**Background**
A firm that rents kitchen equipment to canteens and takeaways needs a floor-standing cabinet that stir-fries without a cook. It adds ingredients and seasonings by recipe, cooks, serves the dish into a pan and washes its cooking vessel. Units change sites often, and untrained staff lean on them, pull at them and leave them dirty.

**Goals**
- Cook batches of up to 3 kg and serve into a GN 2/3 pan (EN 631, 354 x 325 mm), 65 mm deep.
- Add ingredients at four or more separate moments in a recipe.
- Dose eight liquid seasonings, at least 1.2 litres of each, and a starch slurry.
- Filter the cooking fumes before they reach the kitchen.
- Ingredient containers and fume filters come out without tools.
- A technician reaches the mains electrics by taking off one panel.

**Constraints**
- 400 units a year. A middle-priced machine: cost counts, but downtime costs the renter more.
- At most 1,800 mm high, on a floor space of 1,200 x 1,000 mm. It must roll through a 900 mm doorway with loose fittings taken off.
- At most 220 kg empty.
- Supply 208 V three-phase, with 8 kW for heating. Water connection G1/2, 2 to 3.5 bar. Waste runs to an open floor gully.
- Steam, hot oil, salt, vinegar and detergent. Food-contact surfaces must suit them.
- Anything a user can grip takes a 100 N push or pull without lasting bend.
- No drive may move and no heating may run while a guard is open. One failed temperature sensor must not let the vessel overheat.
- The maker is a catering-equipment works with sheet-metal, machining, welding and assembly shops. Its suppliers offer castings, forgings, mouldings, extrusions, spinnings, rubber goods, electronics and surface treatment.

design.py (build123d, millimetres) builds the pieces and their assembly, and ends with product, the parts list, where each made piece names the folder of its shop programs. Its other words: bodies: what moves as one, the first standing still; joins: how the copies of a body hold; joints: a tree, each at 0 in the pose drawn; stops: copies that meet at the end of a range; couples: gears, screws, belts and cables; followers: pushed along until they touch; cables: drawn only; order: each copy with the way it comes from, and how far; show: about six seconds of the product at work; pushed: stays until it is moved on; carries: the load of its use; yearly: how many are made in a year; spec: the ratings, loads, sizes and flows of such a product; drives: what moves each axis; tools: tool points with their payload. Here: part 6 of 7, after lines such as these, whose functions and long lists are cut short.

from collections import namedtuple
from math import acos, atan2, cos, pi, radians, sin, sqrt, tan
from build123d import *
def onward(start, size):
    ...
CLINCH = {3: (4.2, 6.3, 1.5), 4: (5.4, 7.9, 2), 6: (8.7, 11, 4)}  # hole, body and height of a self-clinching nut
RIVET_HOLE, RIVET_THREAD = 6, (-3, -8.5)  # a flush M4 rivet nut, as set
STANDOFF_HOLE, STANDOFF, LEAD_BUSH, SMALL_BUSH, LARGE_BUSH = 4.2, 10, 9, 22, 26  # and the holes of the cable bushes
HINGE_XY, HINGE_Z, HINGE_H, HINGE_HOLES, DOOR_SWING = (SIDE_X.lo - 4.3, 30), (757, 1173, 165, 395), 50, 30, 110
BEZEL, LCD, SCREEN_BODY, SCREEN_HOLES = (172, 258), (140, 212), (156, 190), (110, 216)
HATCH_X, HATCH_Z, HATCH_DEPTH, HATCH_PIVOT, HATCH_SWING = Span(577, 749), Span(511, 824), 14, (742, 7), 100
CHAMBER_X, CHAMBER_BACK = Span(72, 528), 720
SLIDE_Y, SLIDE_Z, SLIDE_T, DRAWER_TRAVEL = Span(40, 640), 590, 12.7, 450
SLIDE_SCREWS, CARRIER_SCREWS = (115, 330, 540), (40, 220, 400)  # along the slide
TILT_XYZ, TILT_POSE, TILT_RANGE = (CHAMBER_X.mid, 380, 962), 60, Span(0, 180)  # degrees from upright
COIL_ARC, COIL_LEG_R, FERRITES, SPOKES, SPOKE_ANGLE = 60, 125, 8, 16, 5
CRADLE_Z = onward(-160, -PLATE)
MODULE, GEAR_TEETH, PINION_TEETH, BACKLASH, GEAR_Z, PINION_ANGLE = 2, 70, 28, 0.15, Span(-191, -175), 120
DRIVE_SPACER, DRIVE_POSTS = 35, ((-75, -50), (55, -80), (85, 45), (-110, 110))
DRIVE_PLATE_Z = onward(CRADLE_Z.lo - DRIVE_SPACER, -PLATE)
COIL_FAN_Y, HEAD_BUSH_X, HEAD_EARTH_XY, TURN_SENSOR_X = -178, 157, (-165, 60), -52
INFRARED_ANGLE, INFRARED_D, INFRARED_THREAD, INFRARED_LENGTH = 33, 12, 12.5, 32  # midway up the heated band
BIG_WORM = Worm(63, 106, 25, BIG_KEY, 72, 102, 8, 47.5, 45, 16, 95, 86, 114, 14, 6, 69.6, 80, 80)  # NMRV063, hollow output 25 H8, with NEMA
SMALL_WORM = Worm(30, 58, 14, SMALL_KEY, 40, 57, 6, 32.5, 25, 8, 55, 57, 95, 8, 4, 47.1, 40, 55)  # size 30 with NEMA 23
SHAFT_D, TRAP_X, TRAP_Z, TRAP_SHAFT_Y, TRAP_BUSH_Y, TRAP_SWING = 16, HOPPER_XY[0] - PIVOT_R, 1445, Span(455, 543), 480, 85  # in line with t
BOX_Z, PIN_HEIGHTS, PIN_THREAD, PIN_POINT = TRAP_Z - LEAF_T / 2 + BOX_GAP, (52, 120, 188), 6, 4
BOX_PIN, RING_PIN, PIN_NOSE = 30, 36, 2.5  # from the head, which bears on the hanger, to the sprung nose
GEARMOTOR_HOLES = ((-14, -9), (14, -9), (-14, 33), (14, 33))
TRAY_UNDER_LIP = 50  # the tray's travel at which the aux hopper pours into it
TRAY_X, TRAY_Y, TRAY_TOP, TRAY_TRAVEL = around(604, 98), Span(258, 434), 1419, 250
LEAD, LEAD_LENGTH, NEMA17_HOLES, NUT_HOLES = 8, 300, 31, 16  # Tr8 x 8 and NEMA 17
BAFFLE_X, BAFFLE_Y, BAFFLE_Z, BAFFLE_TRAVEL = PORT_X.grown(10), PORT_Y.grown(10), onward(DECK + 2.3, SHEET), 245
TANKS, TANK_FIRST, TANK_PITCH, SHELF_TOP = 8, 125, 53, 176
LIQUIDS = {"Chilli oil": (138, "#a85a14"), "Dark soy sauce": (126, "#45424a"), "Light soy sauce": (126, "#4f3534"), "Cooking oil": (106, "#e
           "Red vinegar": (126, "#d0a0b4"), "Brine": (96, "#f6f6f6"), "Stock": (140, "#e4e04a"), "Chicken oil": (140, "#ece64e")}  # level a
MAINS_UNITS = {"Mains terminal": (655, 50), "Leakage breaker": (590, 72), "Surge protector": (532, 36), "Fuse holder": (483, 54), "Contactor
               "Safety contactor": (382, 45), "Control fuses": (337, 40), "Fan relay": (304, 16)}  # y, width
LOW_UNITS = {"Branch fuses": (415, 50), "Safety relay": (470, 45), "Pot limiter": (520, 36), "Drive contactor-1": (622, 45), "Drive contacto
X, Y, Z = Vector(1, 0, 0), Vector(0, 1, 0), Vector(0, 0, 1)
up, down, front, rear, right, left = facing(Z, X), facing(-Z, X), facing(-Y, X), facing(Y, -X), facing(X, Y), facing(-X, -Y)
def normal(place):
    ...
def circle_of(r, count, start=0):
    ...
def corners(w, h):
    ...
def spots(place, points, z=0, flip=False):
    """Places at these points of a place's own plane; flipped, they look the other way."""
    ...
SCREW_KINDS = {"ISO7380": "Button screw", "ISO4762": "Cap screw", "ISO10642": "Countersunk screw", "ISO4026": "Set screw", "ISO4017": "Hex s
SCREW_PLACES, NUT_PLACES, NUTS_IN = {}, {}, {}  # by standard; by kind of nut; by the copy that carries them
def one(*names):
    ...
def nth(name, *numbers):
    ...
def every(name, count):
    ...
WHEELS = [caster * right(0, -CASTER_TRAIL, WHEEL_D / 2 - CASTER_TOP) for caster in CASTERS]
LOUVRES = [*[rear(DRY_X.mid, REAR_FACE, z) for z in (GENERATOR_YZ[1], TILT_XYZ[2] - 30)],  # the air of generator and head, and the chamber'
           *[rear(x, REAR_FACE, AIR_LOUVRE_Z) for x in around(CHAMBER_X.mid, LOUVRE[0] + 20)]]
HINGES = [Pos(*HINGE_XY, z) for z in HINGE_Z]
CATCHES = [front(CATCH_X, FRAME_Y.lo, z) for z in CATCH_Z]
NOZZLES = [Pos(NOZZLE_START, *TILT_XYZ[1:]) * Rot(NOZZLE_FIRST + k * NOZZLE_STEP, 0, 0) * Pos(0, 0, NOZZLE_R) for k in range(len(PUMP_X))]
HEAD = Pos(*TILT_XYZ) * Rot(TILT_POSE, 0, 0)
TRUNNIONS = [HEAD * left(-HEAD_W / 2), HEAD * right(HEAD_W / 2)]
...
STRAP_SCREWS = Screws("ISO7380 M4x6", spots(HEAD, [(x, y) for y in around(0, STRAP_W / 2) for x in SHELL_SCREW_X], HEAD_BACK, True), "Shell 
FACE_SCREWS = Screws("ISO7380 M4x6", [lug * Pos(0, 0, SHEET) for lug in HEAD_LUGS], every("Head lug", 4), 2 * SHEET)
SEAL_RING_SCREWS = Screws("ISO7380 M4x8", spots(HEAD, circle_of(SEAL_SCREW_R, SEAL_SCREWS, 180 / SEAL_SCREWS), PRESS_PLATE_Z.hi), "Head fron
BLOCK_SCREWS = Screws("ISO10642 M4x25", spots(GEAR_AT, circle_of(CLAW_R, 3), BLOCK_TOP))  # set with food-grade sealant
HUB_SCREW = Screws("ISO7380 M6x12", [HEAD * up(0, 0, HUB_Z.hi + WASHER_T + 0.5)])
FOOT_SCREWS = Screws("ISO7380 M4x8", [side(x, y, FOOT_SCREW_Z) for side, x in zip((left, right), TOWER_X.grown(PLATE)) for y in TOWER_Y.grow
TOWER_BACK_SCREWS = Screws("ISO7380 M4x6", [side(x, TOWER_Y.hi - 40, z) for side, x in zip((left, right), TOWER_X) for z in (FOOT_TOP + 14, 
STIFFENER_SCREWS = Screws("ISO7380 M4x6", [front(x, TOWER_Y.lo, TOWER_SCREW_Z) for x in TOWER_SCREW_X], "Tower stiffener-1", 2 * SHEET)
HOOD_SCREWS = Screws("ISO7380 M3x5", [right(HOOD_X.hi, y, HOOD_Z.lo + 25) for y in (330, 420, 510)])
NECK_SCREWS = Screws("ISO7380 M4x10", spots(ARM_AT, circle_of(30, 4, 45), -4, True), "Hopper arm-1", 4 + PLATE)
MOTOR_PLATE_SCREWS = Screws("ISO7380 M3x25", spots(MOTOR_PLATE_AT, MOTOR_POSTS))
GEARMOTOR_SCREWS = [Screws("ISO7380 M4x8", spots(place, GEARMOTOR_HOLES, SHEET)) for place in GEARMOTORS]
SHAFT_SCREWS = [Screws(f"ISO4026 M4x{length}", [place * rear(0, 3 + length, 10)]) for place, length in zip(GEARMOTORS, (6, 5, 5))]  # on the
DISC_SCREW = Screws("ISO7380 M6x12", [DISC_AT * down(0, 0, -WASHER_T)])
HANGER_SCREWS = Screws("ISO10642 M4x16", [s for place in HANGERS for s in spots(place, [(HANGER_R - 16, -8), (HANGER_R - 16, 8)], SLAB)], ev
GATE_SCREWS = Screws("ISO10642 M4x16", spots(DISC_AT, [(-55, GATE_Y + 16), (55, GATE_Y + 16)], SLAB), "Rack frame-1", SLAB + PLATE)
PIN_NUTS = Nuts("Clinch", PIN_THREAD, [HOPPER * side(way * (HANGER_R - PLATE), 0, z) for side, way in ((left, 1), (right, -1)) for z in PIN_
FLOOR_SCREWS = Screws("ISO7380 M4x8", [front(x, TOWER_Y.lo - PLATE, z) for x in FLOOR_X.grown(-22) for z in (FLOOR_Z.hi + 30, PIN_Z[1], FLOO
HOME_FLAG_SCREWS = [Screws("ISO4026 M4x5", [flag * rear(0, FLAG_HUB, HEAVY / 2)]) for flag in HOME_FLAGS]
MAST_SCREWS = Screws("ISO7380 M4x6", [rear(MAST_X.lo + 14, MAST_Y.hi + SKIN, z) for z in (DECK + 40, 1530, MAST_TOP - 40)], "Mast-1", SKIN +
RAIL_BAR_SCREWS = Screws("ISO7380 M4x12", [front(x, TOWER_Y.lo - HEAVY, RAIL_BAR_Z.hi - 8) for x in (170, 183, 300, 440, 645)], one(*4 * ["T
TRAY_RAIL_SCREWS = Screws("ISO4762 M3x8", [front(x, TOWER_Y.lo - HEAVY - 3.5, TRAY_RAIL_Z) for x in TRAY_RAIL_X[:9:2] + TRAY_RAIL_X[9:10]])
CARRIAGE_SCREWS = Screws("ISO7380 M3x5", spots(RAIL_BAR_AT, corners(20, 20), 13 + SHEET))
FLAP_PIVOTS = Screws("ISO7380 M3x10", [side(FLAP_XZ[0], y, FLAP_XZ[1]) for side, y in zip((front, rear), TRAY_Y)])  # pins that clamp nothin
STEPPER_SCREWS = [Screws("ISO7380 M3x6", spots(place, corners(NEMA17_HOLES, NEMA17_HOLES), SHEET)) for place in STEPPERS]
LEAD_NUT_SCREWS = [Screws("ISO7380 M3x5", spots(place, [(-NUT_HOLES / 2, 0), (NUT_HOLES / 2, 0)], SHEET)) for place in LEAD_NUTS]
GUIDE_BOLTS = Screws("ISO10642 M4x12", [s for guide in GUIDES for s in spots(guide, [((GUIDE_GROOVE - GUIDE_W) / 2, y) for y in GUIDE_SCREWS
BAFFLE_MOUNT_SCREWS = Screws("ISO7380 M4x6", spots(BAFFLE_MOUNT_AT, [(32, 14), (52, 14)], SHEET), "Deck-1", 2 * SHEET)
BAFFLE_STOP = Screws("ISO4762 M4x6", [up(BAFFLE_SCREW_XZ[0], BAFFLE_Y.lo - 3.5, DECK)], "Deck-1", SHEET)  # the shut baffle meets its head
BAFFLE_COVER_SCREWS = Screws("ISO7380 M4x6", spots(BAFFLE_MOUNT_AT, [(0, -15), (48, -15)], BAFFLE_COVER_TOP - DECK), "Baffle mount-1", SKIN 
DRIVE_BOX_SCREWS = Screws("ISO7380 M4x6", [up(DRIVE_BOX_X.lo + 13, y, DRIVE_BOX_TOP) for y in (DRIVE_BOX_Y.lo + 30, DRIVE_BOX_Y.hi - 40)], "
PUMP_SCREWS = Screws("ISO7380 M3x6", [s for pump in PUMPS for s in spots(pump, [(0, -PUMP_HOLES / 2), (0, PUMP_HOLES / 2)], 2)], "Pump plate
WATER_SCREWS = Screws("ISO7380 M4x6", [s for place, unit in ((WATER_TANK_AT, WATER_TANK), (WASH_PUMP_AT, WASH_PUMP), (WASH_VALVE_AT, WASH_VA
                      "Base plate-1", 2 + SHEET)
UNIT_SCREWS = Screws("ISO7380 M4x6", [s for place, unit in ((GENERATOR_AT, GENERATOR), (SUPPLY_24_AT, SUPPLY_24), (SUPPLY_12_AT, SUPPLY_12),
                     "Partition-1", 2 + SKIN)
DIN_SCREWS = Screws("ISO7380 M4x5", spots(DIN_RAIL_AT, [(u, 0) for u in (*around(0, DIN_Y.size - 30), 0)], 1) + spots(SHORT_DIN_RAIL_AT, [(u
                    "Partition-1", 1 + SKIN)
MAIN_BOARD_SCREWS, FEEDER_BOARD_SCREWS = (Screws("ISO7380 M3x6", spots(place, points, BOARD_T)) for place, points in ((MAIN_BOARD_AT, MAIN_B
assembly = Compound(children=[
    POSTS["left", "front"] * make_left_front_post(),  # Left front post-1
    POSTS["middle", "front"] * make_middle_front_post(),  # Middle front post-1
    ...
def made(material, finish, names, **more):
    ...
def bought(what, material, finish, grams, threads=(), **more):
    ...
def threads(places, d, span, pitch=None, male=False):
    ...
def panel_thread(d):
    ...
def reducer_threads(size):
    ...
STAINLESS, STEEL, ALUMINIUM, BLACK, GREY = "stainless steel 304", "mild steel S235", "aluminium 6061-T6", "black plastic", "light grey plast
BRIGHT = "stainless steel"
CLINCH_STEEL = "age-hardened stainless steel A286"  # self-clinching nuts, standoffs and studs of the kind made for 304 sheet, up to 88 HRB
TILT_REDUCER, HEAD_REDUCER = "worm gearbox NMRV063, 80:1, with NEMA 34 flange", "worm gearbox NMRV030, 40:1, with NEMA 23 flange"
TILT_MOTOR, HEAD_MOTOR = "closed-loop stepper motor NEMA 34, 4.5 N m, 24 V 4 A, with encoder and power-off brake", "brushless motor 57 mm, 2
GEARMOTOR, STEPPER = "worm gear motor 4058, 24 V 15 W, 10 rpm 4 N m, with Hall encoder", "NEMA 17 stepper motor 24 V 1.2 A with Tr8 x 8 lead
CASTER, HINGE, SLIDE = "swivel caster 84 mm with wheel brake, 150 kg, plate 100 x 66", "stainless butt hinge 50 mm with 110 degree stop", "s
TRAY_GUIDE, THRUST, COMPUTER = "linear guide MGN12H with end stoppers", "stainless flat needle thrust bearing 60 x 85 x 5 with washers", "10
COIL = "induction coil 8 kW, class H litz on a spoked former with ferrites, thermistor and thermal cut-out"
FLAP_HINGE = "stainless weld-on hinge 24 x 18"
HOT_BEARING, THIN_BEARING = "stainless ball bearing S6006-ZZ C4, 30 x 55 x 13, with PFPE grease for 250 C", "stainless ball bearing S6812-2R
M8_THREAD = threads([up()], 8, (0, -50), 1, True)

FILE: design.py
PIECES = {
    **made(STAINLESS, BRIGHT, "Left front post, Middle front post, Right front post, Left rear post, Middle rear post, Right rear post, Skirt rail, Holder rail, Depth rail, Long rail, Short rail, "
           "Caster plate, Base plate, Partition, Trunnion beam, Air box, Column wall, Deck, Left panel, Left cover, Cover hook, Right panel, Rear panel, Vent hood, Box holder, Holder rim, Front rail, "
           "Chamber door, Seasoning door, Drawer front, Drawer lining, Drip lip, Pan carrier, Column, Screen housing, Hatch, Niche, Niche floor, Niche roof, Sprayer hook, "
           "Left wall, Right wall, Sump, Drain pipe, Nozzle block, Nozzle tube, Duct, Duct roof, Duct rear, Duct front, Filter stop, Tank shelf, Pump plate, "
           "Left cheek, Right cheek, Head cradle, Head lug, Head front, Head shell, Shell strap, Spindle, Pressing block, Rod shaft, Rod hub, Rod blade, "
           "Left trunnion, Right trunnion, Trunnion housing, Journal shim, Tilt flag, Torque post, Torque plate, Tower, Tower cap, Tower back, Tower stiffener, Deflector, "
           "Tower foot, Hopper arm, Hood, Hood left, Hood right, Hopper spindle, Motor plate, Rack hanger, Rack ledge, Rack stop, Rack frame, Rack grip, Hub plate, Feeder floor, Floor gusset, "
           "Flap shaft, Flap lug, Release arm, Release fork, Shaft flag, Sensor ear, Mast, Mast cover, Aux bracket, Aux shaft, Rail bar, Tray wall, Tray left, Tray right, "
           "Tray carriage, Tray brace, Tray flap, Pedestal, Cam bar, Drive box wall, Drive box, Baffle, Baffle mount, Baffle cover, "
           "Air trap, Nozzle seat, Rinse pipe, Rinse stay, Fork jaw, Release stop, Flap rod, Drive box sill"),
    **made(STAINLESS, "blackened steel", "Press plate"),
    **made(STAINLESS, BRIGHT, "Drive plate", threads=threads([up(TURN_SENSOR_X, 0)], 8, DRIVE_PLATE_Z, 1)),
    **made("stainless steel 430", BRIGHT, "Pot, Chamber door lining, Seasoning door lining, Hatch keeper, Box flap, Aux cradle"),
    **made(ALUMINIUM, "aluminium", "Spindle housing, Hopper neck, Rack disc"),
    **made("steel C45", "steel", "Pot gear, Pinion shaft"),
    **made("silicone", "black rubber", "Chamber gasket, Seasoning gasket, Hatch gasket, Nozzle gasket"),
    **made("rubber FKM", "black rubber", "Outer seal"),
    **made("foam", "black rubber", "Cheek gasket"),
    **made("foam", "white plastic", "Flap gasket, Tray pad"),
    **made("acetal (POM)", "white plastic", "Baffle guide"),
    **made("copolyester", "clear", "Ingredient box, Extension ring, Aux hopper, Tank"),
    **made("PP", BLACK, "Tank lid"),
    **made("FR4", "green", "Main board, Feeder board"),

    **{f"{SCREW_KINDS[standard.split()[0]]} {standard.split()[1]}": {"bought": standard, "finish": BRIGHT} for standard in SCREW_PLACES},
    **{f"Clinch nut M{d}": {"bought": f"CLINCH M{d}", "material": CLINCH_STEEL, "finish": BRIGHT} for d in CLINCH},
    "Rivet nut M4": bought("knurled rivet nut M4 with flush head", STAINLESS, BRIGHT, 1, threads([up()], 4, RIVET_THREAD)),
    **{f"{size} cable bush": bought(f"snap-in grommet for a {hole} mm hole", "PA6", BLACK, 1) for size, hole in (("Blower", LEAD_BUSH), ("Spiral", SMALL_BUSH), ("Small", SMALL_BUSH), ("Large", LARGE_BUSH))},
    "Standoff": {"bought": "STANDOFF M3x10", "material": CLINCH_STEEL, "finish": BRIGHT}, **{f"{use} magnet": {"bought": "MAGNET 10x4"} for use in ("Catch", "Aux")}, "Hatch magnet": {"bought": "MAGNET 10x15"}, "Pivot washer": {"bought": "NYLON M4"},
    "Claw": {"bought": "ISO2338 5x12", "finish": BRIGHT}, "Trunnion dowel": {"bought": "ISO2338 6x10", "finish": BRIGHT},
    "Block seal": bought("O-ring 42 x 2, FFKM perfluoroelastomer, food grade, 325 C", "rubber FFKM", "black rubber", 1),
    "Box magnet": bought("magnet 12 x 4, 150 C grade, laser-welded into a knurled 316 can, 25 N", "stainless steel 316", BRIGHT, 3),
    "Garter spring": bought("garter spring 2.4 x 1000 free, 1107 fitted, pulling with 5 N", "stainless spring steel 301", BRIGHT, 12),
    "Coil mat": bought("microporous insulating mat 3 mm in glass cloth, 0.025 W/m K, 900 C", "microporous silica", "light grey paint", 75),
    "Sleeve seal": bought("self-adhesive sponge seal 4 x 3, 230 C", "silicone foam", "black rubber", 5), "Sight glass": bought("sapphire window 12 x 2", "glass", "clear", 1),
    "Bowl nipple": bought("flanged hose nipple 8 mm, 260 C", "PEEK", "white plastic", 1),
    "Bowl outlet": bought("bulkhead hose nipple M16 with sealing ring and duckbill valve", STAINLESS, BRIGHT, 35, panel_thread(16)),
    "Pot probe": bought("sprung sliding thermocouple type K, M12 x 1, with graphite tip and FFKM stem seal, 450 C, 1 s", STAINLESS, BRIGHT, 35, threads([up()], INFRARED_D, (0, -INFRARED_THREAD), 1, True)),
    "Hose barb": bought("weld-on hose barb for 6 mm tube and 6 x 4 hose, 10 bar", STAINLESS, BRIGHT, 3, threads([up()], 8, (0, 6), 0.75, True)),
    "Barb nut": bought("knurled cap nut M8 x 0.75 for 6 x 4 hose", STAINLESS, BRIGHT, 3, threads([up()], 8, (1, 7), 0.75)),
    "Rinse nozzle": bought("full cone nozzle 30 degrees, 4 l/min, with compression clamp for 8 mm tube", STAINLESS, BRIGHT, 20),
    "Rinse union": bought("compression elbow with swaged ferrules for 8 mm tube, 10 bar", STAINLESS, BRIGHT, 45),
    "Louvre": bought("snap-in louvre grille 148 x 220, IP44", "ABS V0", GREY, 130),
    "Spring washer": {"bought": "DIN137 M6", "finish": BRIGHT}, "Lock nut M8": {"bought": "ISO4035 M8x1", "finish": BRIGHT}, "Lock nut M12": {"bought": "ISO4035 M12x1", "finish": BRIGHT},
    "Earth stud": {"bought": "STUD M5x12", "material": CLINCH_STEEL, "finish": BRIGHT}, "Earth nut": {"bought": "ISO4032 M5"}, "Earth lug": bought("ring terminal M5, 6 mm2", "copper", "tin", 0.5),
    "Outer ring 6002": {"bought": "BEARING 6002"}, "Inner ring 6002": {"bought": "BEARING 6002"},
    "Tapping screw": {"bought": "TAPPING 2.9x9.5", "finish": BRIGHT}, "Bearing spacer": bought("ground spacer ring 15 x 19 x 11", STAINLESS, BRIGHT, 9),
    "Hub leaf": bought(FLAP_HINGE, STAINLESS, BRIGHT, 3), "Flap leaf": bought(FLAP_HINGE, STAINLESS, BRIGHT, 2),
    **{f"Lock nut {name}": bought(f"panel lock nut {name.replace('_', '/')}", STAINLESS, BRIGHT, 7 if d < 25 else 12, threads([up()], d, (0, 4), pitch)) for d, (name, pitch) in PANEL_THREADS.items()},
    "Outer ring 6006": bought(HOT_BEARING, "stainless steel 420", "steel", 80), "Inner ring 6006": bought(HOT_BEARING, "stainless steel 420", "steel", 36),
    "Outer ring 6812": bought(THIN_BEARING, "stainless steel 420", "steel", 70), "Inner ring 6812": bought(THIN_BEARING, "stainless steel 420", "steel", 36),
    "Thrust race": bought(THRUST, "stainless steel 420", "steel", 25), "Thrust cage": bought(THRUST, "stainless steel 420", "steel", 55),
    "Rod bush": bought("dry-running carbon-graphite bush 16 x 20 x 12, food grade, 350 C", "graphite", "dark grey paint", 3),
    "Pilot bush": bought("dry-running steel-backed PTFE bush 16 x 18 x 12, 280 C", STAINLESS, "steel", 5),
    "Rod seal": bought("rotary shaft seal 16 x 24 x 5 with PTFE lip, food grade, 260 C", "PTFE", "dark grey plastic", 3),
    "Heat break": bought("mica insulating washer 24 x 88 x 4, punched, 500 C", "mica", "light grey paint", 48),
    "Cable liner": bought("snap-in liner sleeve 14 x 16 x 125", "PA6", BLACK, 8),
    "Head socket": bought("panel socket M16 with plug, 8 to 12 poles, 24 V 10 A", "brass C360", "nickel", 40, panel_thread(16)),
    "Head blower": bought("centrifugal blower 97 x 33, 24 V 20 W, 70 m3/h", "PBT-GF30", BLACK, 190),
    "Polymer bush": bought("clip-in polymer bush 16 x 18 x 8", "acetal (POM)", "white plastic", 1),
    "Lip seal": bought("radial shaft seal 65 x 80 x 8, FKM", "rubber FKM", "black rubber", 24),
    "End washer": bought("washer ISO 7093 M6", STAINLESS, BRIGHT, 3), "Disc shim": bought("shim ring 15 x 20 x 2.5, chosen to set the flaps' tabs midway in the release fork", STAINLESS, BRIGHT, 3),
    "Drive spacer": bought("hexagon standoff M6 x 35, male and female", STAINLESS, BRIGHT, 23, threads([up()], 6, (0, 12)) + threads([up()], 6, onward(DRIVE_SPACER, 10), male=True)),
    "Motor spacer": bought("spacer sleeve 3.2 x 8 x 20", STAINLESS, BRIGHT, 6),
    "Gear key": bought("parallel key DIN 6885 A 8 x 7 x 22", "steel C45", "steel", 9), "Tilt key": bought("parallel key DIN 6885 A 8 x 7 x 80", "steel C45", "steel", 34),
    "Hub key": bought("parallel key DIN 6885 A 5 x 5 x 20", STAINLESS, BRIGHT, 4), "Reducer key": bought("parallel key DIN 6885 A 5 x 5 x 40", "steel C45", "steel", 8),
    **{name: bought(f"knurled spring plunger M6 x {length} with blunt nose, 8 N, with locking patch", STAINLESS, BRIGHT, 19, threads([up()], PIN_THREAD, (0, -length), male=True))
       for name, length in (("Box pin", BOX_PIN), ("Ring pin", RING_PIN))},
    "Caster fork": bought(CASTER, STEEL, "black paint", 610), "Caster wheel": bought(CASTER, "PA6", BLACK, 230),
    "Hinge post leaf": bought(HINGE, STAINLESS, BRIGHT, 32), "Hinge door leaf": bought(HINGE, STAINLESS, BRIGHT, 22),
    "Slide track": bought(SLIDE, STAINLESS, BRIGHT, 380, threads(spots(up(), [(u, 0) for u in SLIDE_SCREWS]), 4, (0, 3.8))),
    "Slide runner": bought(SLIDE, STAINLESS, BRIGHT, 300, threads(spots(up(), [(u, 0) for u in CARRIER_SCREWS]), 4, (SLIDE_T, 4))),
    "Side pull": bought("snap-in flush pull 30 x 96", "ABS", "chrome", 12), "Drawer pull": bought("snap-in flush pull 191 x 64", "ABS", "chrome", 60),
    "Hatch pull": bought("snap-in flush pull 56 x 95", "ABS", "chrome", 25), "Grommet": bought("grommet for a 14 mm hole", "rubber EPDM", "grey rubber", 1),
    "Chamber pane": bought("tempered glass 4 mm, 391 x 514", "glass", "clear", 1980), "Seasoning pane": bought("tempered glass 4 mm, 432 x 223", "glass", "clear", 955),
    "Hatch pane": bought("tempered glass 4 mm, 95 x 291", "glass", "clear", 275), "Coil barrier": bought("glass-ceramic wok bowl 4 mm", "glass", "black glass", 1400),
    "Heat sleeve": bought("rigid microporous insulation sleeve 355 x 363 x 83 in a watertight skin", "microporous silica", "light grey paint", 130),
    "Bottom seal": bought("spring-energised face seal 91 x 107 x 7.5 with a press-in heel, graphite-filled PTFE, 290 C", "PTFE", "dark grey plastic", 9),
    "Door side seal": bought("self-adhesive hollow sponge seal 9 x 4", "silicone foam", "black rubber", 9), "Door top seal": bought("self-adhesive hollow sponge seal 9 x 3", "silicone foam", "black rubber", 6),
    **{name: bought("self-adhesive hollow sponge seal 9 x 4", "silicone foam", "black rubber", grams) for name, grams in (("Door bottom seal", 8), ("Drawer side seal", 2), ("Drawer bottom seal", 7))},
    "Glazing frame": bought("snap-in hollow glazing strip 9 x 22, by the metre, joined to a ring", "silicone", "black rubber", 260),
    "Fan seal": bought("self-adhesive sponge ring for a 150 mm duct", "silicone foam", "black rubber", 6), "Door pull": bought("snap-in edge pull 132 x 23, pocket 120 x 18 x 26", "ABS", "chrome", 18),
    "Fill spout": bought("straight jet spout M16 with sealing ring and push-in elbow for 8 mm tube", STAINLESS, BRIGHT, 45, panel_thread(16)),
    **{f"{guard} switch": bought("coded safety switch M12 x 1, two channels, PL d, IP69K, 24 V 40 mA", STAINLESS, BRIGHT, 30, threads([up()], 12, (0, -50), 1, True)) for guard in ("Door", "Drawer")},
    **{f"{guard} tag": bought("coded transponder for the safety switch, on-metal", "PA6", BLACK, 1) for guard in ("Door", "Drawer")},
    "Quick coupling": bought("self-sealing quick coupling for 6 mm food hose", "PP", "white plastic", 4),
    "Drain strainer": bought("drop-in dome strainer 70 mm for a 28 mm bore", STAINLESS, BRIGHT, 35),
    "Food pan": bought("food pan GN 2/3, 65 deep", STAINLESS, BRIGHT, 850),
    "Touch computer": bought(COMPUTER, "ABS", BLACK, 1100, threads(spots(up(), corners(*SCREEN_HOLES)), 3, (0, 4.6))), "Touch glass": bought(COMPUTER, "glass", "#8b8f96 plastic", 90),
    "Readout": bought("panel temperature display 24 V 1 W, RS-485", "ABS", BLACK, 35),
    "Power button": bought("lit push button 22 mm, 24 V", STAINLESS, "chrome", 60, panel_thread(22)),
    "Stop button": bought("emergency stop button 22 mm, 2 NC, 24 V 3 A", "PA6", "red plastic", 70, panel_thread(22)),
    "Starch stirrer": bought("magnetic stirrer 24 V 5 W", "ABS", "dark grey plastic", 450, threads(spots(up(), [(-35, 0), (35, 0)]), 4, (0, 9))), "Starch cup": bought("1.5 litre beaker with stirring bar", "copolyester", "clear", 190),
    "Sprayer": bought("hand spray gun G1/2", "brass C360", "chrome", 260), "Sprayer outlet": bought("angled bulkhead union M16 with push-in fitting for 8 mm tube", STAINLESS, BRIGHT, 70, panel_thread(16)),
    "Wash nozzle": bought("full cone spray nozzle M16 with sealing ring and push-in fitting for 8 mm tube", STAINLESS, BRIGHT, 55, panel_thread(16)),
    "Chamber lamp": bought("sealed LED lamp 24 V 5 W, M16 with sealing ring", "PC", "white plastic", 70, panel_thread(16)),
    "Pan sensor": bought("inductive proximity switch M30, 30 mm range, 24 V 10 mA, with sealing ring", STAINLESS, BRIGHT, 190, panel_thread(30)),
    **{name: bought("inductive proximity switch M8 x 1, 4 mm on all metals, 24 V 10 mA", STAINLESS, BRIGHT, 14, M8_THREAD) for name in ("Turn sensor", "Index sensor", "Tilt home sensor", "Home sensor")},
    "Box sensor": bought("photoelectric proximity switch M8 x 1 for clear objects, 100 mm range, 24 V 15 mA", STAINLESS, BRIGHT, 14, M8_THREAD),
    "Infrared sensor": bought("short-wave infrared thermometer M12 x 1 for bright metal, 50 to 500 C, with limit contact at 320 C, 24 V 20 mA", "PEEK", "dark grey plastic", 20,
                              threads([up()], INFRARED_D, (0, -INFRARED_THREAD), 1, True)),
    "Bay fan": bought("fan 120 mm, 24 V 4 W", "PBT-GF30", BLACK, 160), "Coil fan": bought("fan 80 mm, 24 V 4 W", "PBT-GF30", BLACK, 90),
    "Fume fan": bought("tube fan 150 mm, 208 V 120 W", ALUMINIUM, "black paint", 1100), "Carbon filter": bought("carbon filter cassette in a steel frame, with foam seal", "galvanised steel DX51D", "zinc steel", 550),
    "Grease filter": bought("washable baffle grease filter with spring clips and grip", STAINLESS, BRIGHT, 420),
    "Coil winding": bought(COIL, "copper", "copper", 1700), "Ferrite": bought(COIL, "ferrite", "dark grey paint", 35),
    "Coil former": bought(COIL, "PPS-GF40", BLACK, 300, threads(spots(up(), circle_of(COIL_LEG_R, 4, 45), CRADLE_Z.hi), 5, (0, 15)) + threads([INFRARED_SEAT, PROBE_SEAT], INFRARED_D, (-INFRARED_THREAD, 0), 1)),
    "Tilt reducer": bought(TILT_REDUCER, "aluminium A380", "blue paint", 3600, reducer_threads(BIG_WORM)),
    "Tilt worm wheel": bought(TILT_REDUCER, "phosphor bronze", "bronze", 1900), "Tilt worm": bought(TILT_REDUCER, "case-hardening steel 16MnCr5", "steel", 700),
    "Tilt motor": bought(TILT_MOTOR, ALUMINIUM, "black paint", 2600), "Tilt rotor": bought(TILT_MOTOR, "steel C45", "steel", 800),
    "Head reducer": bought(HEAD_REDUCER, "aluminium A380", "blue paint", 750, reducer_threads(SMALL_WORM)),
    "Head worm wheel": bought(HEAD_REDUCER, "phosphor bronze", "bronze", 300), "Head worm": bought(HEAD_REDUCER, "case-hardening steel 16MnCr5", "steel", 150),
    "Head motor": bought(HEAD_MOTOR, ALUMINIUM, "black paint", 750), "Head rotor": bought(HEAD_MOTOR, "steel C45", "steel", 250),
    "Gear motor": bought(GEARMOTOR, "zinc", "zinc", 330, threads(spots(up(), GEARMOTOR_HOLES), 4, (0, -8))), "Gear motor shaft": bought(GEARMOTOR, "steel C45", "steel", 35),
    "Stepper": bought(STEPPER, ALUMINIUM, "black paint", 300, threads(spots(up(), corners(NEMA17_HOLES, NEMA17_HOLES)), 3, (0, -6))),
    "Lead screw": bought(STEPPER, STAINLESS, BRIGHT, 170),
    "Lead nut": bought(STEPPER, "brass C360", "brass", 13, threads(spots(up(), [(-NUT_HOLES / 2, 0), (NUT_HOLES / 2, 0)]), 3, (0, -3.5))),
    "Tray rail": bought(TRAY_GUIDE, "stainless steel 420", "steel", 200),
    "Tray block": bought(TRAY_GUIDE, "stainless steel 420", "steel", 54, threads(spots(up(), corners(20, 20), 13), 3, (0, -4))),
    "Pickup tube": bought("suction tube with strainer and check valve", "PP", "white plastic", 6),
    **{name: bought(name.lower(), "water", f"{colour} plastic", round(level * 11.1, -1), prop=True) for name, (level, colour) in LIQUIDS.items()},
    "Seasoning pump": bought("peristaltic pump 24 V 10 W", "PA6", "white plastic", 260), "Water tank": bought("5 litre break tank with float valve and level switch", "HDPE", "white plastic", 650),
    "Wash pump": bought("diaphragm pump 24 V 60 W, 5 l/min, with 4 bar pressure switch", "PA6-GF30", BLACK, 650), "Wash valves": bought("solenoid valve block, 3 ways with push-in fittings, 24 V 5 W each", "PA6-GF30", BLACK, 340),
    "Water inlet valve": bought("inlet valve G1/2 with strainer, check valve and two outlets, 24 V 5 W", "brass CW617N", "brass", 130, panel_thread(20.955)),
    "Induction generator": bought("induction generator 208 V three-phase 8000 W with fan", ALUMINIUM, "aluminium", 7500),
    "Motor supply": bought("switching supply 24 V 750 W", ALUMINIUM, "aluminium", 1400), "Computer supply": bought("switching supply 12 V 35 W", ALUMINIUM, "aluminium", 230),
    "Tilt driver": bought("closed-loop stepper driver 24 V 6 A with brake output and separate logic supply", ALUMINIUM, "black paint", 300),
    "Head driver": bought("brushless motor driver 24 V 10 A with separate logic supply", ALUMINIUM, "black paint", 280),
    "Top-hat rail": bought("top-hat rail 35 x 7.5, EN 60715", STEEL, "zinc steel", 115), "Short top-hat rail": bought("top-hat rail 35 x 7.5, EN 60715", STEEL, "zinc steel", 90),
    "Fan relay": bought("relay 250 V 8 A on a socket, coil 24 V 0.5 W", "PA6 V0", GREY, 60), "Branch fuses": bought("fuse terminals 6 poles, 32 V, with fuses of 5 to 15 A", "PA6 V0", GREY, 110),
    "Safety relay": bought("two-channel safety relay for stop button, door and drawer switches, with feedback loop, PL d, 24 V 3 W, four 10 A contacts", "PA6 V0", "yellow plastic", 260),
    "Drive contactor": bought("contactor 3 poles 24 V DC 20 A with mirror contact, coil 24 V 3 W", "PA6 V0", GREY, 300),
    "Pot limiter": bought("safety temperature limiter to EN 14597 for type K, set to 320 C, manual reset, 24 V 2 W", "PA6 V0", GREY, 160),
    "Deck gland": bought("cable gland M25 with sealing ring and insert for two leads, IP68", "PA6", BLACK, 25, panel_thread(25)),
    "Mains terminal": bought("terminal block 4 poles with earth, 600 V 40 A", "PA6 V0", GREY, 120), "Leakage breaker": bought("residual current breaker 3 poles 32 A 30 mA", "PA6 V0", GREY, 420),
    "Surge protector": bought("surge protector type 2, 275 V", "PA6 V0", GREY, 230), "Fuse holder": bought("fuse holder 3 poles with 32 A fuses", "PA6 V0", GREY, 180),
    "Control fuses": bought("fuse terminals 4 poles with 6 A fuses", "PA6 V0", GREY, 90), "Port trim": bought("snap-in membrane cable entry plate 90 x 56, 15 leads, IP65", "TPE", BLACK, 30),
    **{name: bought("contactor 3 poles 32 A with mirror contact, coil 24 V 5 W", "PA6 V0", GREY, 480) for name in ("Contactor", "Safety contactor")},
    "Cable gland": bought("cable gland M25", "PA6", BLACK, 25, panel_thread(25)),
}


# ================================================================ product: what moves, and what holds
def names(*sets):
    return [name for screws in sets for name in screws.names]


def cable_bush(key):
    size, table = ("Small", SMALL_BUSHES) if key in SMALL_BUSHES else ("Large", LARGE_BUSHES)
    return f"{size} cable bush-{list(table).index(key) + 1}"


def copy_name(name):
    return name if name.rpartition("-")[2].isdigit() or name[0] == "@" else name + "-1"


def joined(how, piece, *others):
    return [[copy_name(piece), copy_name(other), how] for other in others]

def lock_nut(fitting):
    d = BULKHEADS[fitting][1]
    return f"Lock nut {PANEL_THREADS[d][0]}-{[name for name in BULKHEADS if BULKHEADS[name][1] == d].index(fitting) + 1}"


def m8_nut(sensor):
    return f"Lock nut M8-{list(M8_SENSORS).index(sensor) + 1}"


def home_nuts(k):
    """Behind the sheet, and before it."""
    return nth("Lock nut M8", *[len(M8_SENSORS) + 2 * k - step for step in (1, 0)])


def of_box(k, name, count):
    """The copies that belong to box k, which has so many."""
    return every(name, k * count)[-count:]


HEAD_SOCKETS, NOZZLE_TUBES, HOSE_BARBS, BARB_NUTS = every("Head socket", len(SOCKETS)), *[every(name, len(NOZZLES)) for name in ("Nozzle tube", "Hose barb", "Barb nut")]
BODIES = {
    "frame": ["Left front post-1"],
    "head": one("Left cheek", "Right cheek", "Head cradle", "Head front", "Shell strap", "Outer seal", "Press plate", "Bottom seal", "Coil barrier", "Heat sleeve", "Coil winding", "Coil former", "Coil fan",
                "Infrared sensor", "Spindle housing", "Thrust race", "Drive plate", "Turn sensor", "Left trunnion", "Right trunnion", "Tilt flag", "Tilt key", "Tilt worm wheel", "Trunnion dowel", "Cable liner",
                "Garter spring", "Sleeve seal", "Sight glass", "Bowl nipple", "Bowl outlet", "Coil mat", "Pot probe")
    + every("Head lug", 4) + every("Cheek gasket", 4) + every("Ferrite", FERRITES) + every("Drive spacer", 4) + every("Head reducer", 2) + every("Head motor", 2) + nth("Outer ring 6006", 1, 2) + every("Inner ring 6812", 2)
    + [m8_nut("Turn sensor-1"), cable_bush("Head cradle-1"), "Earth stud-2", "Earth lug-2", "Earth nut-2"] + every("Head shell", 2) + HEAD_SOCKETS + [lock_nut(fitting) for fitting in (*HEAD_SOCKETS, "Bowl outlet-1")]
    + names(TRUNNION_SCREWS, FLAG_SCREW, MOTOR_SCREWS["pot"], MOTOR_SCREWS["rod"], HOUSING_SCREWS, HEAD_REDUCER_SCREWS, DRIVE_PLATE_SCREWS, COIL_SCREWS,
            COIL_FAN_SCREWS, SHELL_SCREWS, STRAP_SCREWS, FACE_SCREWS, SEAL_RING_SCREWS),
    "pot": one("Pot", "Spindle", "Rod bush", "Pilot bush", "Heat break", "Pressing block", "Rod seal", "Block seal", "Pot gear", "Gear key", "Thrust cage") + every("Claw", 3) + nth("Inner ring 6006", 1, 2) + names(GEAR_SCREW, BLOCK_SCREWS),
    "pinion": one("Pinion shaft", "Reducer key", "Head worm wheel", "End washer") + PINION_END_SCREW.names,
    "rod": one("Rod shaft", "Rod hub", "Hub key", "Spring washer") + every("Rod blade", 2) + ["Reducer key-2", "Head worm wheel-2"] + nth("End washer", 2, 3) + names(ROD_END_SCREW, HUB_SCREW),
    "tilt rotor": one("Tilt rotor", "Tilt worm"), "pot rotor": one("Head rotor", "Head worm"), "rod rotor": ["Head rotor-2", "Head worm-2"],
    "main hopper": one("Hopper spindle", "Bearing spacer", "Disc shim", "Rack disc", "Rack frame", "Ingredient box", "Extension ring", "Hub plate", "Gear motor shaft") + every("Rack hanger", 2) + every("Rack grip", 2)
    + every("Rack ledge", 2) + every("Rack stop", 2) + of_box(1, "Tapping screw", 2) + of_box(1, "Hub leaf", 4) + of_box(1, "Box magnet", 8)
    + every("Box pin", 4) + every("Ring pin", 2) + every("Inner ring 6002", 2) + ["End washer-4"] + names(SHAFT_SCREWS[0], DISC_SCREW, HANGER_SCREWS, GATE_SCREWS),
    **{f"box flap {k}": [f"Box flap-{k}", f"Flap gasket-{k}", f"Flap leaf-{k}"] for k in range(1, 5)},
    "release flap": one("Release arm", "Release fork", "Flap shaft", "Shaft flag") + every("Fork jaw", 2) + ["Gear motor shaft-2"] + names(SHAFT_SCREWS[1], HOME_FLAG_SCREWS[0]),
    "aux hopper": one("Aux shaft", "Aux cradle", "Aux hopper") + ["Gear motor shaft-3", "Shaft flag-2"] + every("Aux magnet", 4) + names(SHAFT_SCREWS[2], HOME_FLAG_SCREWS[1]),
    "baffle": one("Baffle", "Lead nut") + LEAD_NUT_SCREWS[0].names, "baffle screw": ["Lead screw-1"],
    "tray": one("Tray left", "Tray right", "Tray carriage", "Tray brace", "Tray block") + every("Tray wall", 2) + ["Lead nut-2"] + names(LEAD_NUT_SCREWS[1], CARRIAGE_SCREWS, FLAP_PIVOTS),
    "tray screw": ["Lead screw-2"], "tray flap": one("Tray flap", "Tray pad", "Flap rod"),
    "chamber door": one("Chamber door", "Chamber door lining", "Door top seal", "Chamber gasket", "Chamber pane", "Glazing frame", "Door bottom seal", "Door pull", "Door tag", "Drip lip")
    + every("Door side seal", 2) + nth("Hinge door leaf", 1, 2) + DOOR_HINGE_SCREWS.names,
    "seasoning door": one("Seasoning door", "Seasoning door lining", "Seasoning gasket", "Seasoning pane") + nth("Hinge door leaf", 3, 4) + LOW_HINGE_SCREWS.names,
    "hatch": one("Hatch", "Hatch gasket", "Hatch pane", "Hatch pull", "Hatch magnet"),
    "drawer": one("Drawer front", "Drawer lining", "Drawer bottom seal", "Drawer pull", "Drawer tag", "Pan carrier", "Food pan") + ["Drip lip-2"] + every("Drawer side seal", 2) + every("Slide runner", 2) + CARRIER_SLIDE_SCREWS.names,
    **{f"wheel {k}": [f"Caster wheel-{k}"] for k in range(1, 5)},
}
BODIES = {body: members + [nut for copy in members for nut in NUTS_IN.get(copy, ())] for body, members in BODIES.items()}

FRAME_BAYS = (  # each rail between two posts, the last two between depth rails
    ("Long rail-1", "Left front post", "Middle front post"), ("Short rail-1", "Middle front post", "Right front post"), ("Long rail-5", "Left front post", "Middle front post"),
    ("Long rail-3", "Left front post", "Middle front post"), ("Short rail-3", "Middle front post", "Right front post"),
    ("Long rail-2", "Left rear post", "Middle rear post"), ("Short rail-2", "Middle rear post", "Right rear post"), ("Long rail-4", "Left rear post", "Middle rear post"), ("Short rail-4", "Middle rear post", "Right rear post"),
    ("Skirt rail-1", "Left front post", "Left rear post"), ("Depth rail-1", "Middle front post", "Middle rear post"), ("Skirt rail-2", "Right front post", "Right rear post"),
    ("Depth rail-2", "Left front post", "Left rear post"), ("Depth rail-3", "Middle front post", "Middle rear post"), ("Depth rail-4", "Right front post", "Right rear post"),
    ("Holder rail", "Left front post", "Left rear post"), ("Trunnion beam-1", "Left front post", "Left rear post"), ("Trunnion beam-2", "Middle front post", "Middle rear post"),
    *[(rail, "Depth rail-2", "Depth rail-3", "Left wall", "Right wall", "Deck") for rail in nth("Long rail", 6, 7)],
)
WELDS = (
    *FRAME_BAYS, *[(f"Caster plate-{k}", "Skirt rail-1", "Depth rail-1", "Skirt rail-2") for k in (1, 2)],
    ("Base plate", "Skirt rail-1", "Depth rail-1", "Skirt rail-2", "Tank shelf", "Pump plate"), ("Partition", "Base plate", "Middle front post", "Middle rear post"), ("Column wall", "Base plate", "Partition"),
    ("Left wall", "Trunnion beam-1", "Left front post", "Sump", "Nozzle seat", "Rinse pipe"), ("Rinse stay", "Rinse pipe", "Long rail-3"), ("Nozzle block", *NOZZLE_TUBES), *zip(NOZZLE_TUBES, HOSE_BARBS),
    ("Right wall", "Trunnion beam-2", "Middle front post", "Sump", "Duct", "Duct roof", "Duct rear", "Duct front"),
    ("Sump", "Long rail-5", "Drain pipe", "Air trap"), ("Drive box sill", "Deck", "Drive box wall"), *[(sheet, "Duct rear", "Duct front", "Filter stop") for sheet in ("Duct", "Duct roof")], ("Duct", "Duct roof"),
    ("Trunnion beam-2", *every("Torque post", 2)), ("Front rail", "Sump", "Middle front post"),
    ("Column", "Middle front post", "Deck", "Screen housing", "Niche floor", "Niche roof", "Sprayer hook"), ("Niche", "Niche floor", "Niche roof", "Hatch keeper"), ("Right front post", "Niche floor", "Niche roof"),
    ("Deck", *nth("Depth rail", 2, 3, 4), *nth("Long rail", 3, 4), "Left wall", "Right wall", "Sump", *every("Tower foot", 2), "Mast", "Pedestal", "Drive box wall"), ("Pedestal", "Cam bar"),
    ("Left cover", "Vent hood", *every("Cover hook", 4)), ("Box holder", *every("Holder rim", 4)), ("Chamber door lining", "Chamber door", "Drip lip-1"), ("Seasoning door", "Seasoning door lining"),
    ("Drawer lining", "Drawer front", "Pan carrier", "Drip lip-2"),
    ("Left cheek", "Head cradle", *nth("Head lug", 1, 2)), ("Right cheek", "Head cradle", *nth("Head lug", 3, 4)), ("Rod hub", *every("Rod blade", 2)),
    ("Tower", "Tower cap", "Hopper arm", "Deflector"), ("Hood", "Hood left", "Hood right"), ("Rack frame", *every("Rack grip", 2), *every("Rack stop", 2)), ("Baffle mount", "Sensor ear"),
    *[pair for k in (1, 2) for pair in ((f"Rack hanger-{k}", f"Rack ledge-{k}"), (f"Hub plate-{k}", *of_box(k, "Hub leaf", 4)))], *zip(every("Box flap", 8), every("Flap leaf", 8)),
    ("Feeder floor", *every("Floor gusset", 2), "Flap lug", "Release stop"), ("Release arm", "Flap shaft", "Release fork"), ("Release fork", *every("Fork jaw", 2)), ("Tray flap", "Flap rod"), ("Mast", "Aux bracket"), ("Aux shaft", "Aux cradle"),
    ("Tray wall-1", "Tray left", "Tray right"), ("Tray wall-2", "Tray left", "Tray right", "Tray carriage", "Tray brace"), ("Tray carriage", "Tray brace"),
)
GLUED = (
    ("Chamber gasket", "Chamber door", "Chamber pane"), ("Seasoning gasket", "Seasoning door", "Seasoning pane"), ("Hatch gasket", "Hatch", "Hatch pane"), ("Chamber door lining", "Door top seal", "Door tag", *every("Door side seal", 2)),
    ("Chamber door", "Door bottom seal"), ("Drawer lining", "Drawer bottom seal", "Drawer tag", *every("Drawer side seal", 2)), ("Rear panel", "Fan seal"),
    ("Middle front post", *every("Catch magnet", len(CATCHES))), ("Hatch", "Hatch magnet"), ("Touch computer", "Touch glass"),
    ("Coil barrier", "Coil mat", "Heat sleeve", "Sight glass", "Bowl nipple"), ("Coil mat", "Coil former"), ("Heat sleeve", "Sleeve seal"),
    ("Left cheek", *nth("Cheek gasket", 1, 2)), ("Right cheek", *nth("Cheek gasket", 3, 4)), ("Aux hopper", *every("Aux magnet", 4)),
    ("Tray flap", "Tray pad"), *zip(every("Box flap", 8), every("Flap gasket", 8)),
)
CLINCHED, RIVETED = ([(copy, nut) for copy, nuts in NUTS_IN.items() for nut in nuts if nut.startswith(kind)] for kind in ("Clinch", "Rivet"))
PRESSED = (
    *CLINCHED, ("Partition", "Earth stud-1", *every("Standoff", 6)), ("Head cradle", "Earth stud-2"), ("Drive box wall", *every("Standoff", 12)[6:]),
    ("Pressing block", "Rod seal"), ("Coil barrier", "Bottom seal"), ("Spindle", "Rod bush", "Pilot bush", *every("Claw", 3), *nth("Inner ring 6006", 1, 2)), ("Spindle housing", *nth("Outer ring 6006", 1, 2)),
    ("Trunnion housing-1", "Outer ring 6812-1", "Lip seal-1"), ("Trunnion housing-2", "Outer ring 6812-2", "Lip seal-2"), ("Left trunnion", "Inner ring 6812-1"), ("Right trunnion", "Inner ring 6812-2", "Trunnion dowel"),
    ("Hopper neck", *every("Outer ring 6002", 2)), ("Hopper spindle", *every("Inner ring 6002", 2)), *[(f"Ingredient box-{k}", *of_box(k, "Box magnet", 8)) for k in (1, 2)],
)
SNAPPED = (
    ("Left cover", "Side pull-1", "Side pull-2", "Grommet"), ("Chamber door", "Door pull"), ("Chamber door lining", "Glazing frame"), ("Right wall", "Grease filter"), ("Column wall", "Grommet-7"),
    ("Right panel", "Side pull-3", "Side pull-4"), ("Drawer front", "Drawer pull"), ("Hatch", "Hatch pull"), ("Column", "Readout"), ("Air box", "Blower cable bush", "Spiral cable bush"), ("Right trunnion", "Cable liner"),
    ("Niche", *nth("Grommet", 2, 3)), ("Partition", *nth("Grommet", 4, 5, 6, 8), "Port trim"), ("Rear panel", *every("Louvre", len(LOUVRES))), ("Flap lug", "Polymer bush-1"), ("Aux bracket", "Polymer bush-2"),
    ("Top-hat rail", *MAINS_UNITS), ("Short top-hat rail", *LOW_UNITS),
    *[(f"Pickup tube-{k}", f"Tank lid-{k}", f"Quick coupling-{k}") for k in range(1, TANKS + 1)], *[(key.split(",")[0], cable_bush(key)) for key in (*SMALL_BUSHES, *LARGE_BUSHES)],
)
RESTING = (
    ("Food pan", "Pan carrier"), ("Carbon filter", "Duct"), ("Drain strainer", "Sump"), ("Starch cup", "Starch stirrer"), ("Sprayer", "Sprayer hook"), ("Ingredient box-1", *every("Rack ledge", 2)),
    *[(flap, "Box holder") for flap in of_box(2, "Box flap", 4)], *zip(every("Extension ring", 2), every("Ingredient box", 2)),
    *[pair for k, name in enumerate(LIQUIDS, 1) for pair in ((f"Tank-{k}", "Tank shelf"), (f"Tank lid-{k}", f"Tank-{k}"), (name, f"Tank-{k}"))],
)
ATTRACTED = (("Aux cradle", *every("Aux magnet", 4)), *[(f"Box flap-{k}", *of_box(k, "Box magnet", 2)) for k in range(5, 9)])
CLAMPED, SWAGED = (("Rinse pipe", "Rinse nozzle"), ("Outer seal", "Garter spring")), ("Rinse pipe", "Rinse union")
JOINS = [join for how, groups in (("weld", WELDS), ("glue", GLUED), ("press", PRESSED), ("crimp", [*RIVETED, SWAGED]), ("snap", SNAPPED), ("rests", RESTING), ("magnet", ATTRACTED), ("clamp", CLAMPED))
         for group in groups for join in joined(how, *group)]


def numbers(vector):
    return [round(c, 4) + 0 for c in vector]


def joint(name, on, place, kind="hinge", span=None, **more):
    """A joint along the z of a place; it moves the body of its own name."""
    return {"name": name, "type": kind, "on": on, "moves": more.pop("moves", name), "at": numbers(place.position), "axis": numbers(normal(place)), **({"range": list(span)} if span else {}), **more}


TILT_SPAN = [angle - TILT_POSE for angle in TILT_RANGE]
JOINTS = [
    joint("tilt", "frame", right(*TILT_XYZ), span=TILT_SPAN, moves="head"), joint("pot", "head", HEAD), joint("rod", "head", HEAD), joint("pinion", "head", PINION_AT),
    joint("tilt rotor", "frame", MOTORS["tilt"]), joint("pot rotor", "head", MOTORS["pot"]), joint("rod rotor", "head", MOTORS["rod"]),
    joint("main hopper", "frame", DISC_AT), joint("release flap", "frame", TRAP_AT, span=(0, TRAP_SWING)), joint("aux hopper", "frame", AUX_AT, span=(0, 180), after={"baffle": BAFFLE_TRAVEL, "tray": TRAY_UNDER_LIP}),
    *[joint(f"box flap {k}", "main hopper", hinge * rear(), span=(0, TRAP_SWING), holds_by=[f"Box magnet-{2 * k}", f"Box flap-{k}"]) for k, hinge in enumerate(FLAP_HINGES[:4], 1)],
    joint("baffle", "frame", LEAD_NUTS[0] * down(), "slide", (0, BAFFLE_TRAVEL)), joint("baffle screw", "frame", STEPPERS[0]),
    joint("tray", "frame", LEAD_NUTS[1], "slide", (0, TRAY_TRAVEL), after={"baffle": BAFFLE_TRAVEL}), joint("tray screw", "frame", STEPPERS[1]),
    joint("tray flap", "tray", FLAP_AT * front(), span=(0, 70)),
    # Doors, hatch and drawer move freely by hand; shut, magnets and the slides' detents hold them
    joint("chamber door", "frame", HINGES[0] * down(), span=(0, DOOR_SWING), holds_by="hand"), joint("seasoning door", "frame", HINGES[2] * down(), span=(0, DOOR_SWING), holds_by="hand"),
    joint("hatch", "frame", up(*HATCH_PIVOT, HATCH_Z.mid), span=(0, HATCH_SWING), holds_by="hand"),
    joint("drawer", "frame", front(CHAMBER_X.mid, SLIDE_Y.lo, SLIDE_Z), "slide", (0, DRAWER_TRAVEL), holds_by="hand"),
    # The casters also swivel, and have brakes
    *[joint(f"wheel {k}", "frame", place) for k, place in enumerate(WHEELS, 1)],
]
COUPLES = [
    {"follows": "tilt rotor", "drive": "tilt", "ratio": BIG_WORM.ratio, "between": one("Tilt worm", "Tilt worm wheel"), "unit": True},
    {"follows": "pinion", "drive": "pot", "ratio": -GEAR_TEETH / PINION_TEETH, "between": one("Pinion shaft", "Pot gear")},
    {"follows": "pot rotor", "drive": "pinion", "ratio": SMALL_WORM.ratio, "between": one("Head worm", "Head worm wheel"), "unit": True},
    {"follows": "rod rotor", "drive": "rod", "ratio": -SMALL_WORM.ratio, "between": ["Head worm-2", "Head worm wheel-2"], "unit": True},
    {"follows": "baffle screw", "drive": "baffle", "ratio": 360 / LEAD, "between": one("Lead screw", "Lead nut"), "unit": True},
    {"follows": "tray screw", "drive": "tray", "ratio": -360 / LEAD, "between": ["Lead screw-2", "Lead nut-2"], "unit": True},
]
DRIVES = [
    {"joint": "tilt", "by": one("Tilt motor", "Tilt rotor"), "rated": 90, "peak": 130, "speed": 30, "brake": True},
    {"joint": "pot", "by": one("Head motor", "Head rotor"), "rated": 19, "peak": 38, "speed": 180},
    {"joint": "rod", "by": ["Head motor-2", "Head rotor-2"], "rated": 8, "peak": 16, "speed": 450},
    *[{"joint": name, "by": [f"Gear motor-{k}", f"Gear motor shaft-{k}"], "rated": 4, "peak": 7, "speed": 60} for k, name in enumerate(("main hopper", "release flap", "aux hopper"), 1)],
    *[{"joint": name, "by": [f"Stepper-{k}", f"Lead screw-{k}"], "rated": 60, "peak": 90, "speed": 120} for k, name in enumerate(("baffle", "tray"), 1)],
]


# ================================================================ product: order of assembly
def fitted(copy):
    """A piece with captive nuts goes in as a group."""
    return f"@{copy.lower().replace('-', ' ')} with nuts" if copy in NUTS_IN else copy


def first(copy):
    return put(Z, 10, copy) if copy in NUTS_IN else [{"put": [copy]}]


def put(way, travel, *items, then=()):
    """One step for each copy, or for each list of copies that go in together; then is the rest of the way, outward."""
    move = {"path": [numbers(leg) for leg in (Vector(way) * travel, *then)]} if then else {"from": numbers(way), "travel": travel}
    return [{"put": item if isinstance(item, list) else [fitted(copy_name(item))], **move} for item in items]


def along(copies, places, travel, then=()):
    """Each copy comes along the z of its place; those that come the same way share a step."""
    ways = {}
    for copy, place in zip(copies, places):
        ways.setdefault(tuple(numbers(normal(place))), []).append(copy)
    return [step for way, together in ways.items() for step in put(way, travel, together, then=then)]


def screw_in(*sets, then=()):
    return [step for screws in sets for step in along(screws.names, screws.places, screws.length + 2, then)]


def bulkhead(name, behind=30, then=(), nut_then=()):
    way = normal(BULKHEADS[name][0])
    return put(way, behind, name, then=then) + put(-way, behind, lock_nut(name), then=nut_then)


def m8_sensor(name, nut_side=1, travel=52, then=()):
    back = -normal(M8_SENSORS[name][0])
    return put(back, travel, name, then=then) + put(back * nut_side, 42, m8_nut(name), then=then)


def home_sensor(k):
    way, (behind, before) = normal(HOME_SENSORS[k - 1][0]), home_nuts(k)
    return put(-way, 52, f"Home sensor-{k}") + put(-way, 42, behind) + put(way, 17, before)


def group(name, *steps):
    return [{"group": name, "steps": [step for part in steps for step in part]}]


def snap_bushes(*keys):
    return along([cable_bush(key) for key in keys], [{**SMALL_BUSHES, **LARGE_BUSHES}[key] for key in keys], 8)


W, V = normal(HEAD), Plane(HEAD).y_dir  # along the pot's axis, and across it
MESH, SEAT = Plane(PINION_AT).x_dir, Plane(GEAR_AT).x_dir


def worm_drive(name, size, k):
    """A bought reducer with its motor."""
    axis, kind = normal(MOTORS[name]), "Tilt" if size is BIG_WORM else "Head"
    reducer = [{"put": [f"{kind} reducer-{k}", f"{kind} worm wheel-{k}", f"{kind} worm-{k}"]}]
    return group(f"{name} drive", reducer, put(axis, 25, [f"{kind} motor-{k}", f"{kind} rotor-{k}"]), screw_in(MOTOR_SCREWS[name]))


def bearing(size, k):
    return [f"Outer ring {size}-{k}", f"Inner ring {size}-{k}"]


def door(name, kind, hinges, screws, *more):
    return group(name, first(f"{kind} door-1"), put(Y, 30, f"{kind} gasket", f"{kind} pane", f"{kind} door lining"), *more,
                 put(-X, 10, *[[f"Hinge door leaf-{k}", f"Hinge post leaf-{k}"] for k in hinges]), screw_in(screws))


def ingredient_box(k):
    hinges = [list(pair) for pair in zip(of_box(k, "Hub leaf", 4), of_box(k, "Flap leaf", 4))]
    return (group(f"flaps {k}", first(f"Hub plate-{k}"), put(Z, 10, *hinges), put(-Z, 10, of_box(k, "Box flap", 4)), put(Z, 10, of_box(k, "Flap gasket", 4)))
            + group(f"box {k}", first(f"Ingredient box-{k}"), put(-Z, 15, of_box(k, "Box magnet", 8), f"@flaps {k}", of_box(k, "Tapping screw", 2)), put(Z, 10, f"Extension ring-{k}")))


SET_NUTS = [step for copy, nuts in NUTS_IN.items() for step in group(fitted(copy)[1:], [{"put": [copy]}], along(nuts, nuts.values(), 10))]
WELD_FRAME = (
    first("Left front post-1") + put(X, 20, "Long rail-1", "Long rail-5", "Middle front post", "Short rail-1", "Short rail-3", "Right front post")
    + put(Y, 20, "Skirt rail-1", "Holder rail", "Depth rail-1", "Skirt rail-2", *nth("Depth rail", 2, 3, 4), "Left rear post", "Middle rear post", "Right rear post", "Long rail-2", "Short rail-2", "Short rail-4")
    + put(-Z, 20, *every("Caster plate", 2)) + put(Z, 5, "Base plate", then=[-X * 780]) + put(Z, 40, "Tank shelf", "Pump plate")
    + group("partition", first("Partition-1"), put(-X, 14, every("Standoff", 6), "Earth stud")) + put(X, 5, "@partition", then=[-Y * 800])
    + put(X, 70, "Trunnion beam-1") + put(-X, 70, "Trunnion beam-2") + put(X, 60, every("Torque post", 2))
    + put(X, 70, "Left wall") + put(-X, 40, "Right wall") + put(Y, 780, "Sump") + put(-Z, 10, "Drain pipe") + put(Y, 80, "Air trap")
    + put(-X, 10, "Nozzle seat") + put(X, 20, "Rinse pipe", then=[Z * 130]) + put(Z, 40, *nth("Long rail", 3, 4, 6, 7)) + put(Z, 80, "Rinse stay") + put(-Y, 20, "Front rail")
    + group("duct", first("Duct-1"), put(Z, 200, "Filter stop"), put(-Y, 10, "Duct front"), put(Y, 10, "Duct rear"), put(Z, 10, "Duct roof")) + put(X, 240, "@duct")
    + group("column", first("Column-1"), put(Y, 40, "Niche floor", "Niche roof"), put(Y, 140, "Niche"), put(-Y, 20, "Hatch keeper"), put(-Y, 20, "Screen housing"), put(X, 20, "Sprayer hook"))
    + put(Z, 50, "Deck") + put(-Y, 150, "@column") + put(Y, 30, "Column wall", then=[X * 200])
    + put(Z, 20, every("Tower foot", 2), "Pedestal", "Cam bar")
    + group("drive box wall", first("Drive box wall-1"), put(-X, 12, every("Standoff", 12)[6:])) + put(Z, 20, "@drive box wall", "Mast") + put(-Y, 6, "Drive box sill", then=[X * 100]) + put(-Y, 20, "Aux bracket")
    + put(-Z, 20, *[[f"Caster fork-{k}", f"Caster wheel-{k}"] for k in range(1, 5)]) + screw_in(CASTER_SCREWS)
)
BUILD_HEAD = (

    worm_drive("pot", SMALL_WORM, 1) + worm_drive("rod", SMALL_WORM, 2)
    + group("spindle", first("Spindle-1"), put(W, 50, "Pilot bush", "Rod bush", every("Claw", 3)))
    + group("pressing block", first("Pressing block-1"), put(-W, 8, "Rod seal"))
    + group("coil", [{"put": one("Coil former", "Coil winding") + every("Ferrite", FERRITES)}], put(-normal(HEAD * INFRARED_SEAT), 15, "Infrared sensor"))
    + group("barrier", first("Coil barrier-1"), put(-W, 80, "Coil mat"), put(normal(HEAD * SIGHT_SEAT), 5, "Sight glass"), put(-normal(HEAD * BOWL_DRAIN_SEAT), 6, "Bowl nipple"))
    + group("rod shaft", first("Rod shaft-1"), put(X, 8, "Reducer key-2"))
    + group("pinion", first("Pinion shaft-1"), put(MESH, 8, "Reducer key-1"))
    + group("drives", first("Drive plate-1"), put(-W, 10, "@pot drive", "@rod drive"), screw_in(HEAD_REDUCER_SCREWS), put(W, 70, "@pinion", "@rod shaft"),
            put(-W, 10, nth("End washer", 1, 2)), screw_in(PINION_END_SCREW, ROD_END_SCREW), m8_sensor("Turn sensor-1"))
    + group("rod", first("Rod hub-1"), put(-X, 10, "Rod blade-1"), put(-V, 10, "Rod blade-2"))
    + group("shell", first("Head shell-1"), put(W, 10, "Shell strap"), along(STRAP_SCREWS.names[3:], STRAP_SCREWS.places[3:], 8))
    + group("head", first("Head cradle-1"), put(-W, 14, "Earth stud-2"), put(-X, 10, "Left cheek"), put(X, 10, "Right cheek"), put(W, 30, *every("Head lug", 4)),
            snap_bushes("Head cradle-1"), *[bulkhead(socket, 20) for socket in HEAD_SOCKETS], bulkhead("Bowl outlet-1"), put(W, 12, "Earth lug-2", "Earth nut-2"), put(W, 10, "Spindle housing"), screw_in(HOUSING_SCREWS),
            put(W, 20, bearing(6006, 1), one("Thrust race", "Thrust cage")), put(W, 80, "@spindle"), put(-W, 40, bearing(6006, 2)), put(SEAT, 8, "Gear key"), put(-W, 35, "Pot gear"),
            screw_in(GEAR_SCREW, then=[normal(GEAR_SCREW.places[0]) * 60, -W * 130]), put(W, 10, "Coil fan"), screw_in(COIL_FAN_SCREWS),
            put(W, 260, "@coil"), screw_in(COIL_SCREWS), put(W, 230, "@barrier", "Bottom seal"), put(-normal(HEAD * PROBE_SEAT), 34, "Pot probe", then=[-W * 60]),
            put(-W, 12, every("Drive spacer", 4)), put(-W, 140, "@drives"), screw_in(DRIVE_PLATE_SCREWS),
            put(W, 8, nth("Cheek gasket", 1, 3), then=[V * 240]), put(W, 8, nth("Cheek gasket", 2, 4), then=[-V * 240]),
            put(W, 100, "Heat sleeve", "Sleeve seal"), put(-W, 8, "@shell", then=[V * 270]), put(-W, 8, "Head shell-2", then=[-V * 250]), screw_in(SHELL_SCREWS), along(STRAP_SCREWS.names[:3], STRAP_SCREWS.places[:3], 8),
            put(W, 40, "Head front"), screw_in(FACE_SCREWS), put(W, 20, "Outer seal", "Press plate"), screw_in(SEAL_RING_SCREWS), [{"put": one("Garter spring"), "in_place": "opened"}],
            put(W, 220, "Heat break", "Pot"), put(W, 300, "Block seal", "@pressing block"), screw_in(BLOCK_SCREWS), put(X, 8, "Hub key", then=[W * 300]), put(W, 300, "@rod", "End washer-3", "Spring washer"), screw_in(HUB_SCREW))
    + put(-Z, 80, "@head", then=[-Y * 720])
)
MOUNT_HEAD = (
    group("right trunnion", first("Right trunnion-1"), put(-X, 12, "Trunnion dowel"), put(X, 130, "Cable liner"))
    + put(-X, 60, "Left trunnion") + put(X, 210, "@right trunnion") + screw_in(TRUNNION_SCREWS) + put(-X, 50, "Journal shim-1") + put(X, 210, "Journal shim-2")
    + group("left journal", first("Trunnion housing-1"), put(X, 30, bearing(6812, 1), "Lip seal-1")) + put(-X, 50, "@left journal")
    + group("right journal", first("Trunnion housing-2"), put(-X, 30, bearing(6812, 2), "Lip seal-2")) + put(X, 210, "@right journal") + screw_in(JOURNAL_SCREWS)
    + m8_sensor("Tilt home sensor-1", travel=22, then=[X * 200]) + put(X, 170, "Tilt flag") + screw_in(FLAG_SCREW) + put(Plane(TRUNNIONS[1]).x_dir, 10, "Tilt key")
    + worm_drive("tilt", BIG_WORM, 1) + group("tilt unit", put(X, 10, "@tilt drive"), put(-X, 10, "Torque plate"), screw_in(TILT_REDUCER_SCREWS)) + put(X, 130, "@tilt unit") + screw_in(TORQUE_SCREWS)
    + group("air box", first("Air box-1"), put(X, 10, "Head blower"), screw_in(BLOWER_SCREWS), put(-X, 8, "Blower cable bush"), put(Y, 8, "Spiral cable bush")) + put(-X, 70, "@air box") + screw_in(AIR_BOX_SCREWS)
)
OUT_OF_CHAMBER = [-Y * 740]
